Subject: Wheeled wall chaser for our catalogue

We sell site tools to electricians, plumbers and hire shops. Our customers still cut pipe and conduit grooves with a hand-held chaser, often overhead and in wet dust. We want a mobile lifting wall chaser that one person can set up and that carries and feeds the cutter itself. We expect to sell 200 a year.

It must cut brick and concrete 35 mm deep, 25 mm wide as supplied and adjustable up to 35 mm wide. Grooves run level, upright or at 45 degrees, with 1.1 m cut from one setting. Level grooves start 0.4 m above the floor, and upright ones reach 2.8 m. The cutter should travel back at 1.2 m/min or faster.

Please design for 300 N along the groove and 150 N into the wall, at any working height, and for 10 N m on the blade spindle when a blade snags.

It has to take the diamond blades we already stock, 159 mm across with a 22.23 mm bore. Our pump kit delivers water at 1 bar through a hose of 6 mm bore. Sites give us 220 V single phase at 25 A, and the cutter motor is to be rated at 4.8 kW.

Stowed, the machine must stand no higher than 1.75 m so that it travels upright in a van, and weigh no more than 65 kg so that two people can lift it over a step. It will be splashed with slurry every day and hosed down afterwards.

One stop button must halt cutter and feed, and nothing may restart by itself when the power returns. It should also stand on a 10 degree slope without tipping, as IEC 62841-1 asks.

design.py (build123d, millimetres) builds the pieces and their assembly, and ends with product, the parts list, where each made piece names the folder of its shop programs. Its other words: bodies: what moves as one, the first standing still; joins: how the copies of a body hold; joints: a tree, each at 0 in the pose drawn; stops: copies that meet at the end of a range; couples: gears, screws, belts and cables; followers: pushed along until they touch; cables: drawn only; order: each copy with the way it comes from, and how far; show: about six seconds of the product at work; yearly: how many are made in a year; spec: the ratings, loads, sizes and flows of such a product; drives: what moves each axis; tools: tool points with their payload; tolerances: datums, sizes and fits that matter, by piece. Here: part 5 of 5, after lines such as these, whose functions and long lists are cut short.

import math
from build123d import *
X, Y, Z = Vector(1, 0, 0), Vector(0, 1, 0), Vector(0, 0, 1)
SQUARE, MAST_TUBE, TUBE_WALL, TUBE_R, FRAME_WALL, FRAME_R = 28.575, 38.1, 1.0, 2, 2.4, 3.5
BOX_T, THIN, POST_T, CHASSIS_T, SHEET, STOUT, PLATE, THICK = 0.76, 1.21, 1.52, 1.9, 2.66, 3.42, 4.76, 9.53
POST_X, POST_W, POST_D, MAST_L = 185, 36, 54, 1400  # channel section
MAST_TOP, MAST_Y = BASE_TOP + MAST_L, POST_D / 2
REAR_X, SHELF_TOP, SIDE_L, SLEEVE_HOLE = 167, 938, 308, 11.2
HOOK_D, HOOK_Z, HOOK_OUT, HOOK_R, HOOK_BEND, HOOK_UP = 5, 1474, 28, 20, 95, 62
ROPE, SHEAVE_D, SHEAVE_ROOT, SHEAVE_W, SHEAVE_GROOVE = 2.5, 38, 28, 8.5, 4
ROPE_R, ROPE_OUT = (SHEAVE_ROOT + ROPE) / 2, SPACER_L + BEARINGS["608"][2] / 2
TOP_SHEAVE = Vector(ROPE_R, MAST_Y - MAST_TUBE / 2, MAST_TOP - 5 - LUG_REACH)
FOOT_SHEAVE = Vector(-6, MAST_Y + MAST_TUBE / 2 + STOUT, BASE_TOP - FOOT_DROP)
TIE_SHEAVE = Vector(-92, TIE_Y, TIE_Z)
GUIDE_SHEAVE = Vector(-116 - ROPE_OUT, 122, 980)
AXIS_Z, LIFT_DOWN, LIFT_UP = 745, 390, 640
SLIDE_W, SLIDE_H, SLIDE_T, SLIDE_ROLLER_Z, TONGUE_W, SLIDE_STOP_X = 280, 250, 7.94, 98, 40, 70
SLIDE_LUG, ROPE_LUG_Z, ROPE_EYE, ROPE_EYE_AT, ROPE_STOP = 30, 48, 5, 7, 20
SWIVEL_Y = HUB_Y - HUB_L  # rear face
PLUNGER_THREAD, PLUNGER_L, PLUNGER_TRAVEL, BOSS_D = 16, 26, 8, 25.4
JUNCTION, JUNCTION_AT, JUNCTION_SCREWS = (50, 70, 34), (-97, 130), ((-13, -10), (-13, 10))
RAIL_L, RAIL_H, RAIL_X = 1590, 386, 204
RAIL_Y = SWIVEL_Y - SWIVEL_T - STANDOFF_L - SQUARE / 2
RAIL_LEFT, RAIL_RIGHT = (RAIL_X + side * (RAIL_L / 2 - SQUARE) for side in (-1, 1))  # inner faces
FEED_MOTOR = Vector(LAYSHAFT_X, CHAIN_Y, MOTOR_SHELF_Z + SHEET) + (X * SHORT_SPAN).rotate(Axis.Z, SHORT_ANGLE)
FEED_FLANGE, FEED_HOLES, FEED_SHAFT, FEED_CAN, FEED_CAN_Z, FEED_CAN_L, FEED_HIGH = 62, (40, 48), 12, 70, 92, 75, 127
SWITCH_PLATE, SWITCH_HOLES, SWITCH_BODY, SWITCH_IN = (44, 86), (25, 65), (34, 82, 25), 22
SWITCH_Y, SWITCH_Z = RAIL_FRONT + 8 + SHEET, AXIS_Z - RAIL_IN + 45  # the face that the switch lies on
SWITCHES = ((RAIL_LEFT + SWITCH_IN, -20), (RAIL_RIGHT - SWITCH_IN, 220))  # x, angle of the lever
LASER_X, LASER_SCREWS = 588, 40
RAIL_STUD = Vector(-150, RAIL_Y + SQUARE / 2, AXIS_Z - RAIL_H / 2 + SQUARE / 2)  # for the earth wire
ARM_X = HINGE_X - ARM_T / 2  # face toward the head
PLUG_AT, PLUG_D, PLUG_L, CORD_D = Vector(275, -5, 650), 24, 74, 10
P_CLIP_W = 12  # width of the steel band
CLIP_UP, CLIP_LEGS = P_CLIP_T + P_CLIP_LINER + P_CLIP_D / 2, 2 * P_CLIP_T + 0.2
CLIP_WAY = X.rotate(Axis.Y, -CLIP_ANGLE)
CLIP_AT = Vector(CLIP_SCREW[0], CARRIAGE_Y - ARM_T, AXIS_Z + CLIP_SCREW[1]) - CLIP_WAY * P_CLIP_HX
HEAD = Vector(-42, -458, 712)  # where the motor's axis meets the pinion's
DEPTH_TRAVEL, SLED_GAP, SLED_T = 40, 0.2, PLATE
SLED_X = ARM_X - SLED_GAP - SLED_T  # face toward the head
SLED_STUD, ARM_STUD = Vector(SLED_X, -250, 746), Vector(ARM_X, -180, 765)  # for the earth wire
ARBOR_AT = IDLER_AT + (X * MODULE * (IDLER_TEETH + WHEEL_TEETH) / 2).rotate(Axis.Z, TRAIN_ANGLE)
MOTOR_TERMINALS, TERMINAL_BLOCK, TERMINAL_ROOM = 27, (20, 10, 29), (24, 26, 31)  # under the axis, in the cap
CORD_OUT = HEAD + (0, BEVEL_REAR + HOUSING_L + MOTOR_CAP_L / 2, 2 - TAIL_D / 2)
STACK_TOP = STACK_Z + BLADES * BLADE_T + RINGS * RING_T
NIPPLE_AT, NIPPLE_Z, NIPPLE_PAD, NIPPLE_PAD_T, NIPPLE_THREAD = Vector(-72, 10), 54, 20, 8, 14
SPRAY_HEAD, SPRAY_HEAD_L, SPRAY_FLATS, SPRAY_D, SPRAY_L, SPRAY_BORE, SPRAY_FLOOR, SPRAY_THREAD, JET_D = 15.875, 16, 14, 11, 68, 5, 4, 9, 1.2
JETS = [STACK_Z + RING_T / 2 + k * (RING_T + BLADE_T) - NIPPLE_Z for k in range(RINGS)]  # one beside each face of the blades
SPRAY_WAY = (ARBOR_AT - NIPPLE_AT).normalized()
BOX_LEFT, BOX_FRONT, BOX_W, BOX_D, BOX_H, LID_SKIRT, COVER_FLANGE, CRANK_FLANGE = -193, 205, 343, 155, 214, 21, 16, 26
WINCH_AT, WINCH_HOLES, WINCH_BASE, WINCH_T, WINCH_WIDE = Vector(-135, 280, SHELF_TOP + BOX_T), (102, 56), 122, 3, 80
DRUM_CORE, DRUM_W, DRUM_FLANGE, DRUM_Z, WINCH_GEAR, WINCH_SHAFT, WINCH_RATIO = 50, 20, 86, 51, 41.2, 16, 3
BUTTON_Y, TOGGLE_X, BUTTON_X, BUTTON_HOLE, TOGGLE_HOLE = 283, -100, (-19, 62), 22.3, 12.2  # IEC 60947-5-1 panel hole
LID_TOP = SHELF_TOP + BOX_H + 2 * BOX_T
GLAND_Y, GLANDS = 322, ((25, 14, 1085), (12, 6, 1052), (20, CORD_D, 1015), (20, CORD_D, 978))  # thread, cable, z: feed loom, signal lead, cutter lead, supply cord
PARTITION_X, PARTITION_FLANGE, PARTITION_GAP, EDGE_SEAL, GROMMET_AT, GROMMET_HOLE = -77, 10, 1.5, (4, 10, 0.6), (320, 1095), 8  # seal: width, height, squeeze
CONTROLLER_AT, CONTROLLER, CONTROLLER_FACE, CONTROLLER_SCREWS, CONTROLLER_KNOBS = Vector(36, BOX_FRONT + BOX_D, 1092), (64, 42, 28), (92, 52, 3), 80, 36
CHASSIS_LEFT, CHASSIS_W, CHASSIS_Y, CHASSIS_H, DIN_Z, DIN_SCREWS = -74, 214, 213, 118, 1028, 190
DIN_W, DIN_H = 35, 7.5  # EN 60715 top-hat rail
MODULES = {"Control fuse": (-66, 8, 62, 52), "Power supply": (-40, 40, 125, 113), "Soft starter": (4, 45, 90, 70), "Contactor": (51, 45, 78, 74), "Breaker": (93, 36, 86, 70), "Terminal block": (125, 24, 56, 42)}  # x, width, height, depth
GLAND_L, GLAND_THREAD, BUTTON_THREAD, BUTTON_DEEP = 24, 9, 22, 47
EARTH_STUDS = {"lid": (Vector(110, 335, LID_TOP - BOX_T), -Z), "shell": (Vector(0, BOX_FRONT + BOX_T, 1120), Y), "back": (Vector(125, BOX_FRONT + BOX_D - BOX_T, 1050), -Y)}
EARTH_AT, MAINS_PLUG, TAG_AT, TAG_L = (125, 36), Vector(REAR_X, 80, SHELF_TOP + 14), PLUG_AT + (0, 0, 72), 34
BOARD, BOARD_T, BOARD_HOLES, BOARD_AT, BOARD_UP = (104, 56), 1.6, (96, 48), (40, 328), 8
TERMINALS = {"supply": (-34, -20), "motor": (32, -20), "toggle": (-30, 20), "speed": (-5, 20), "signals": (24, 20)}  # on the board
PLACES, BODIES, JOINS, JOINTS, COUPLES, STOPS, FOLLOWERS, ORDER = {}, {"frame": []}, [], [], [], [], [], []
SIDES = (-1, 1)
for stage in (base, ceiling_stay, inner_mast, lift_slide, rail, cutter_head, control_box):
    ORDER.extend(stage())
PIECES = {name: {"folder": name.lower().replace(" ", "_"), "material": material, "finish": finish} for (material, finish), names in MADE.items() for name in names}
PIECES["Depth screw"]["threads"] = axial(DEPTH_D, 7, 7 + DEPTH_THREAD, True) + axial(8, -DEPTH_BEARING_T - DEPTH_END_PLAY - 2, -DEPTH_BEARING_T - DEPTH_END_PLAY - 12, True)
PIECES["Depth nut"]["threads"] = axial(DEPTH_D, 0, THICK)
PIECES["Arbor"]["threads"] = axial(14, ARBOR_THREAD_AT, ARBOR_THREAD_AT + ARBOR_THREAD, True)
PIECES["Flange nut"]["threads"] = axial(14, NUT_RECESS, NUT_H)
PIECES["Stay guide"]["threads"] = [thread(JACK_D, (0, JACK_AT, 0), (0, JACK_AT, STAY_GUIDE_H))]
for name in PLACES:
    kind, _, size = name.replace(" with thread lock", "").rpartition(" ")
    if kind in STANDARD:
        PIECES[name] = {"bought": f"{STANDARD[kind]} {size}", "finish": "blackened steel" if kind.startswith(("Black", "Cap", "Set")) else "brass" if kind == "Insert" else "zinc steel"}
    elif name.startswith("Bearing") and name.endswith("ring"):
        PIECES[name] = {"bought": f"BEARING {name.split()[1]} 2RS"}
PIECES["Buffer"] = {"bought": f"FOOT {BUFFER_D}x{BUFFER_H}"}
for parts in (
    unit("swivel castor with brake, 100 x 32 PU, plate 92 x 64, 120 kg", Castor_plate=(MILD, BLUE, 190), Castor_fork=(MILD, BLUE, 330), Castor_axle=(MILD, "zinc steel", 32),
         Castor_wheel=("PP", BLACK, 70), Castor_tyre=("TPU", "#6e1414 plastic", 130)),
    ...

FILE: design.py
def cable(d, finish, *points):
    """Each point is its body and place, and its direction where the neighbours don't give it."""
    places = [Vector(point[1]) for point in points]
    ways = [places[min(k + 1, len(places) - 1)] - places[max(k - 1, 0)] for k in range(len(places))]
    return {"d": d, "finish": finish, "through": [[point[0], [*where], [*(point[2] if point[2:] else way).normalized()]] for point, where, way in zip(points, places, ways)]}


def over(body, centre, across, up):
    """Half a turn of rope over a sheave, which it meets going along up."""
    return [(body, centre - across * ROPE_R, up), (body, centre + up * ROPE_R, across), (body, centre + across * ROPE_R, -up)]


# The rope lifts 35 kg on one fall, and pulls 450 N with the friction of the shoes, or 580 N with the head at the rail's end. It lies on the drum in two layers, 3 degrees out of line at most.
# It is galvanised, 7 x 19 of grade 2160, and breaks at 4.9 kN
GUIDE = GUIDE_SHEAVE + X * ROPE_OUT
WIRE_ROPE = cable(ROPE, "zinc steel", ("drum", (GUIDE.X, WINCH_AT.Y, WINCH_AT.Z + DRUM_Z - (DRUM_CORE + ROPE) / 2), -Y), ("frame", GUIDE - Z * ROPE_R, -Y), ("frame", GUIDE - Y * ROPE_R, Z),
                  *over("frame", TIE_SHEAVE - Y * ROPE_OUT, X, Z), *over("mast", FOOT_SHEAVE + Y * ROPE_OUT, X, -Z), *over("mast", TOP_SHEAVE + Y * ROPE_OUT, -X, Z),
                  *[("lift", (0, TOP_SHEAVE.Y + ROPE_OUT, AXIS_Z + ROPE_LUG_Z + z), -Z) for z in (SLIDE_T, -ROPE_STOP)])


def on(body, *points):
    """Points on one body; a point's fourth member is its direction."""
    return [(body, point[:3], *point[3:]) for point in points]


def terminal(name, up, across=0):
    """Where a wire leaves a module, at its top (1) or its bottom (-1)."""
    x, _, high, _ = MODULES[name]
    return x + across, CHASSIS_Y + CHASSIS_T + DIN_H + 18, DIN_Z + up * high / 2


def jumper(start, end, up, neutral=False):
    """One core of 4 mm2. The neutral lies on the poles beside the live's, and arches in front of it."""
    start, end = (Vector(point) + X * NEUTRAL_POLE * neutral for point in (start, end))
    middle = ((start.X + end.X) / 2, start.Y + NEUTRAL_ARCH * neutral, up * (max(up * start.Z, up * end.Z) + 16))
    return cable(5, NEUTRAL if neutral else SHEATH, *on("frame", (*start, Z * up), middle, (*end, -Z * up)))


def earth_wire(name, *points):
    """From the terminal block to the lug on a sheet of the box."""
    stud, way = EARTH_STUDS[name]
    return cable(3, EARTH, *on("frame", (*terminal("Terminal block", 1, 8), Z), *points, (*(stud - X * 17 + way * 2.3), X)))


def gland(k):
    return [(BOX_LEFT + BOX_W + x, GLAND_Y, GLANDS[k][2], X) for x in (-GLAND_THREAD, GLAND_L)]


def plug(name):
    """The mouth of a terminal block on the relay board."""
    return BOARD_AT[0] + TERMINALS[name][0], BOARD_AT[1] + TERMINALS[name][1], SHELF_TOP + BOX_T + BOARD_UP + BOARD_T + 10, Z


SHEATH, EARTH, BUTTON_END, BEHIND_RAIL = "black rubber", "#7fa520 plastic", LID_TOP - BUTTON_DEEP, RAIL_Y + SQUARE / 2 + 4
NEUTRAL, NEUTRAL_POLE, NEUTRAL_ARCH = "#3f7fd0 plastic", -8, 10
JUNCTION_Y, JUNCTION_Z, JUNCTION_X = SWIVEL_Y + JUNCTION[2] / 2, AXIS_Z + JUNCTION_AT[1], [JUNCTION_AT[0] + side * JUNCTION[0] / 2 for side in SIDES]
HOOK_AT, CORD_END = POST_X + HOOK_OUT, Vector(CORD_OUT.X, CORD_OUT.Y, HEAD.Z - MOTOR_TERMINALS)
# 220 V, 25 A: plug, supply cord, terminal block, breaker (C25, 30 mA), contactor, soft starter, cutter lead, coupler, cutter motor (4800 W, 22 A).
# 220 V, 2 A: breaker, control fuse, stop button (NC). Behind it lie the power supply, and the start button (NO, bridged by the holding contact) with the contactor's coil. Stop cuts both drives.
# The neutral runs through the second poles of breaker, contactor and soft starter; behind the breaker it branches to the contactor's coil and to the power supply.
# 24 V, 5 A: power supply, relay board (fuse 5 A), feed controller. It is on while the cutter stands, for the laser and for running the carriage to its start.
# Feed: the controller sets 1 to 24 mm/s (concrete 40 deep takes 4) and limits the force; two relays (10 A) reverse the motor (60 W, 3 A) through the loom and the junction box.
# 24 V, signals: the toggle picks a relay; each coil (15 mA) runs over the signal lead through the limit switch of its side. The laser (30 mA) is on the same lead.
# After a stop, a third relay keeps the feed dead until the toggle has been in its middle.
# Earth: a stud each on chassis, shell, back and lid, and the box's bolts to the frame. The loom carries it to a stud on the rail.
# The earth cores of loom and cutter lead run from their glands to the terminal block. Supply cord and cutter lead have three cores of 2.5 mm2.
# The cutter lead carries the earth to the gear motor's metal head, which the sled's ring grips; a wire goes on from the sled to arm and carriage. No encoders and no electric brakes: worm and winch hold by themselves.
# Loom, signal lead and cutter lead hang on the right hook in spare loops, which are let out for long and high cuts. The cutter lead hangs behind the rail and passes under it to its clip on the carriage.
CABLES = [
    WIRE_ROPE,

    cable(CORD_D, SHEATH, *on("frame", (*terminal("Terminal block", -1), -Z), (118, 262, 975), (108, 300, 978), *gland(3), (215, 290, 975), (225, 215, 968), (170, 185, 962), (60, 185, 950), (-15, 185, 946), (-42, 185, 970), (-15, 185, 997),
                          (60, 185, 978), (170, 172, 975), (238, 172, 992), (262, 172, 972), (245, 165, 951), (170, 170, 950), (100, 172, 968), (32, 172, 1000), (-12, 160, 1032), (-6, 130, 1042), (36, 135, 1012),
                          (101, 150, 984), (180, 156, 984), (236, 150, 988), (246, 150, 962), (205, 158, 958), (*(MAINS_PLUG + Y * 46), -Y))),
    cable(CORD_D, SHEATH, *on("frame", (*terminal("Soft starter", -1), -Z), (4, 268, 962), (10, 304, 990), (70, 320, 1013), *gland(2), (232, 290, 1045), (256, 190, 1190), (252, 100, 1360), (232, 62, 1478),
                              (HOOK_AT + 3, MAST_Y, HOOK_Z + 22, -Y), (226, -10, 1468), (252, -12, 1340), (258, -2, 1200), (232, 30, 1120), (206, 66, 1190), (204, 74, 1400), (198, 60, 1478), (HOOK_AT - 18, MAST_Y, HOOK_Z + 22, -Y),
                              (200, -16, 1474), (206, -20, 1300), (228, -14, 1080), (258, -8, 890)),
          *on("lift", (*(TAG_AT + Z * TAG_L), -Z), (*(PLUG_AT - Z * PLUG_L / 2), -Z), (258, -12, 564), (212, -42, 542)),
          *on("feed", (170, -88, 533), (130, -130, 529), (92, -147, 539), *[(*(CLIP_AT - Y * CLIP_UP + CLIP_WAY.cross(Y) * side * P_CLIP_W / 2), CLIP_WAY.cross(Y)) for side in SIDES]),
          *on("depth", (8, -165, 578), (-32, -191, 602), (*(CORD_OUT - Z * 14), Z), (*CORD_END, Z))),
    cable(3, EARTH, *on("depth", (*(SLED_STUD + (-2.3, 0, 17)), Z), (SLED_X - 4, -242, 806)), *on("feed", (ARM_X - 7, -212, 832), (ARM_X - 4, -185, 812), (*(ARM_STUD + (-2.3, 0, 17)), -Z))),
    cable(3, EARTH, *on("swivel", (JUNCTION_X[0], JUNCTION_Y, JUNCTION_Z - 14, -X), (-160, -62, 800), (-182, -72, 640), (-188, -86, 584), (*(RAIL_STUD + (-17, 2.3, 0)), X))),
    cable(14, SHEATH, *on("frame", *gland(0), (215, 275, 1140), (235, 180, 1263), (240, 100, 1384), (226, 62, 1468), (HOOK_AT - 6, MAST_Y, HOOK_Z + 10, -Y), (198, -10, 1442), (184, -14, 1275), (166, -14, 1006), (128, -45, 501)),
          *on("lift", (100, -50, 367), (46, -50, 268), (-43, -50, 223), (-119, -50, 256), (-147, -50, 349), (-147, -50, 440)), *on("swivel", (-125, JUNCTION_Y, 700), (JUNCTION_AT[0] - 8, JUNCTION_Y, JUNCTION_Z - JUNCTION[1] / 2, Z))),
    cable(6, SHEATH, *on("frame", plug("signals"), (95, 335, 1020), *gland(1), (222, 298, 1082), (278, 260, 1062), (304, 210, 1016), (318, 165, 990), (373, 120, 1034), (412, 80, 1099), (384, 60, 1180), (366, 45, 1311), (319, 45, 1392),
                         (256, 55, 1451), (HOOK_AT + 7, MAST_Y, HOOK_Z + 8, -Y), (214, -2, 1389), (218, 40, 1236), (213, 90, 1144), (192, 125, 1027), (198, 105, 962), (232, 10, 918), (190, -35, 880)),
          *on("swivel", (60, JUNCTION_Y + 6, 862), (JUNCTION_X[1], JUNCTION_Y + 6, JUNCTION_Z - 14, -X))),
    cable(6, SHEATH, *on("swivel", (JUNCTION_X[0], JUNCTION_Y, JUNCTION_Z + 12, -X), (-160, -66, 912), (-220, BEHIND_RAIL, 924, -X), (-380, BEHIND_RAIL, 924, -X), (-460, -45, 905), (-492, -30, 840),
                         (FEED_MOTOR.X - FEED_FLANGE / 2 - 13, FEED_MOTOR.Y + FEED_FLANGE / 2 - 6, FEED_MOTOR.Z + 45, -Y))),
    cable(5, SHEATH, *on("swivel", (JUNCTION_X[0], JUNCTION_Y, JUNCTION_Z + 24, -X), (-160, -66, 922), (-220, BEHIND_RAIL, 932, -X), (-545, BEHIND_RAIL, 932, -X), (RAIL_LEFT - 14, BEHIND_RAIL, 900, -Z),
                         (RAIL_LEFT - 14, BEHIND_RAIL, 640, -Z), (RAIL_LEFT - 2, BEHIND_RAIL + 20, 600), (SWITCHES[0][0], SWITCH_Y + SWITCH_BODY[2], 600, -Y))),
    cable(5, SHEATH, *on("swivel", (JUNCTION_X[1], JUNCTION_Y, JUNCTION_Z + 12, X), (120, JUNCTION_Y, 900), (220, BEHIND_RAIL, 924, X), (950, BEHIND_RAIL, 924, X), (RAIL_RIGHT + 14, BEHIND_RAIL, 892, -Z),
                         (RAIL_RIGHT + 14, BEHIND_RAIL, 640, -Z), (RAIL_RIGHT + 2, BEHIND_RAIL + 20, 600), (SWITCHES[1][0], SWITCH_Y + SWITCH_BODY[2], 600, -Y))),
    cable(3, SHEATH, *on("swivel", (JUNCTION_X[1], JUNCTION_Y, JUNCTION_Z + 24, X), (120, JUNCTION_Y, 910), (220, BEHIND_RAIL, 931, X), (550, BEHIND_RAIL, 931, X), (LASER_X - 6, BEHIND_RAIL + 7, 941),
                         (LASER_X, RAIL_Y + 13, AXIS_Z + RAIL_H / 2 + 8, -Y))),
    *[jumper(terminal("Terminal block", 1), terminal("Breaker", 1), 1, neutral) for neutral in (False, True)],
    *[jumper(terminal("Breaker", -1), terminal("Contactor", -1), -1, neutral) for neutral in (False, True)],
    *[jumper(terminal("Contactor", 1, -6), terminal("Soft starter", 1, 8), 1, neutral) for neutral in (False, True)],
    cable(4, SHEATH, *on("frame", (BUTTON_X[1] - 2, BUTTON_Y + 6, BUTTON_END, -Z), (40, 300, 1084), (2, 288, 1078), (-4, 258, 1096), (-18, 243, 1112), (*terminal("Power supply", 1), -Z))),
    cable(3, EARTH, *on("frame", (*terminal("Terminal block", -1, 8), -Z), (128, 230, 962), (100, 224, 958), (EARTH_AT[0] - 17, CHASSIS_Y + CHASSIS_T + 1.5, SHELF_TOP + BOX_T + EARTH_AT[1], X))),
    earth_wire("lid", (125, 262, 1110), (82, 318, 1136)),
    earth_wire("shell", (110, 228, 1112), (60, 222, 1134), (-10, 226, 1138), (-33, 216, 1128)),
    earth_wire("back", (136, 268, 1098), (112, 312, 1104), (94, 346, 1072)),
    cable(3, SHEATH, *on("frame", (*terminal("Breaker", -1, 8), -Z), (84, 228, 948), (20, 222, 946), (-52, 226, 948), (*terminal("Control fuse", -1), Z))),
    cable(4, SHEATH, *on("frame", (*terminal("Control fuse", 1), Z), (-58, 240, 1112), (0, 248, 1126), (76, 258, 1108), (78, 274, 1092), (BUTTON_X[1] + 5, BUTTON_Y, BUTTON_END, Z))),
    cable(4, SHEATH, *on("frame", (*terminal("Contactor", 1, 15), Z), (66, 258, 1090), (BUTTON_X[1] - 1, BUTTON_Y - 5, BUTTON_END, Z))),
    cable(4, SHEATH, *on("frame", (BUTTON_X[1] - 4, BUTTON_Y, BUTTON_END, -Z), (22, BUTTON_Y, 1088), (BUTTON_X[0] + 6, BUTTON_Y + 3, BUTTON_END, Z))),
    cable(4, SHEATH, *on("frame", (BUTTON_X[0] + 6, BUTTON_Y - 3, BUTTON_END, -Z), (20, 266, 1090), (*terminal("Contactor", 1, 6), -Z))),
    cable(4, SHEATH, *on("frame", (*terminal("Power supply", -1), -Z), (-28, 268, 950), (-12, 288, 958), (-4, 300, 976), (*plug("supply")[:3], -Z))),
    cable(5, SHEATH, *on("frame", plug("toggle"), (-6, 346, 1040), (-34, 342, 1094), *[(PARTITION_X + x, *GROMMET_AT, -X) for x in (4, -4)], (-97, 301, 1097), (TOGGLE_X, BUTTON_Y, LID_TOP - BOX_T - 28, Z))),
    cable(5, SHEATH, *on("frame", plug("speed"), (*(CONTROLLER_AT - (0, CONTROLLER[2] / 2, CONTROLLER[1] / 2)), Z))),
    cable(6, SHEATH, *on("frame", plug("motor"), (80, 312, 1050), gland(0)[0])),
    cable(3, NEUTRAL, *on("frame", (*terminal("Breaker", -1, NEUTRAL_POLE), -Z), (76, 231, 976), (*terminal("Contactor", -1, 15), Z))),
    cable(3, NEUTRAL, *on("frame", (*terminal("Contactor", -1, NEUTRAL_POLE), -Z), (24, 233, 956), (-24, 232, 953), (-54, 243, 952), (-73, 254, 990, Z), (-73, 254, 1070, Z), (-62, 252, 1108),
                          (*terminal("Power supply", 1, NEUTRAL_POLE), -Z))),
    cable(4, EARTH, *on("frame", (*terminal("Terminal block", -1, 8), -Z), (134, 256, 984), (126, 284, 996), (122, 308, 1012), gland(2)[0])),
    cable(3, EARTH, *on("frame", (*terminal("Terminal block", 1, 8), Z), (137, 260, 1076), (128, 286, 1084), (124, 308, 1086), gland(0)[0])),
]

product = {
    "name": "Mobile lifting wall chaser",
    "yearly": 200,
    "pieces": PIECES,
    "bodies": BODIES,
    "joins": JOINS,
    "joints": JOINTS,
    "stops": STOPS,
    "couples": COUPLES,
    "followers": FOLLOWERS,
    "cables": CABLES,
    "order": ORDER,
    "drives": [{"joint": "feed", "by": ["Feed gearbox-1", "Feed shaft-1"], "rated": 600, "peak": 900, "speed": 24, "brake": True},  # 10 N m gives 690 N before the chains' losses; the worm serves as the brake
               {"joint": "spindle", "by": ["Motor housing-1", "Pinion shaft-1"], "rated": 5, "peak": 9, "speed": 24000}],
    "tools": [{"on": "Arbor-1", "at": [*(HEAD + ARBOR_AT + Z * STACK_TOP)], "payload_kg": 0}],
    "show": [{"move": {"stay": 1300, "feed": 550}, "seconds": 0.8}, {"move": {"spindle": 720, "jack": 720}, "seconds": 0.3}, {"move": {"spindle": 1440, "depth": DEPTH_TRAVEL}, "seconds": 0.4, "steady": True},
             {"move": {"spindle": 3600, "feed": -300}, "seconds": 1.5, "steady": True}, {"move": {"spindle": 3960, "depth": 0}, "seconds": 0.4},
             {"move": {"feed": 0, "lift": LIFT_UP, "plunger": PLUNGER_TRAVEL}, "seconds": 0.9}, {"move": {"swivel": 90, "mast": 300}, "seconds": 0.9},
             {"move": {"spindle": 4680, "depth": DEPTH_TRAVEL, "plunger": 0}, "seconds": 0.4}, {"move": {"spindle": 6120, "feed": -400}, "seconds": 1, "steady": True}],
    "tolerances": {"together": [["Gear case", "Gear cover"]]},
    "spec": {"grams": 50000, "size": [None, None, 1550], "volts": 220, "watts": 4800,
             "work": [{"drive": "feed shaft", "by": "motor", "out": "feed", "travel": 1100, "newtons": 300, "rated": 10000}],
             "loads": [{"on": "Arbor-1", "newtons": 300, "way": [1, 0, 0]}, {"on": "Arbor-1", "newtons": 150, "way": [0, 1, 0]}, {"joint": "spindle", "newton_metres": 10}],
             "flows": [{"of": "water", "bar": 1, "in": [*(HEAD + NIPPLE_AT + Z * (NIPPLE_Z + NIPPLE_PAD_T + 22))], "out": [*(HEAD + NIPPLE_AT + Z * (NIPPLE_Z + JETS[0]) + SPRAY_WAY * (SPRAY_D / 2 - 0.5))], "bore": 1}]},
}
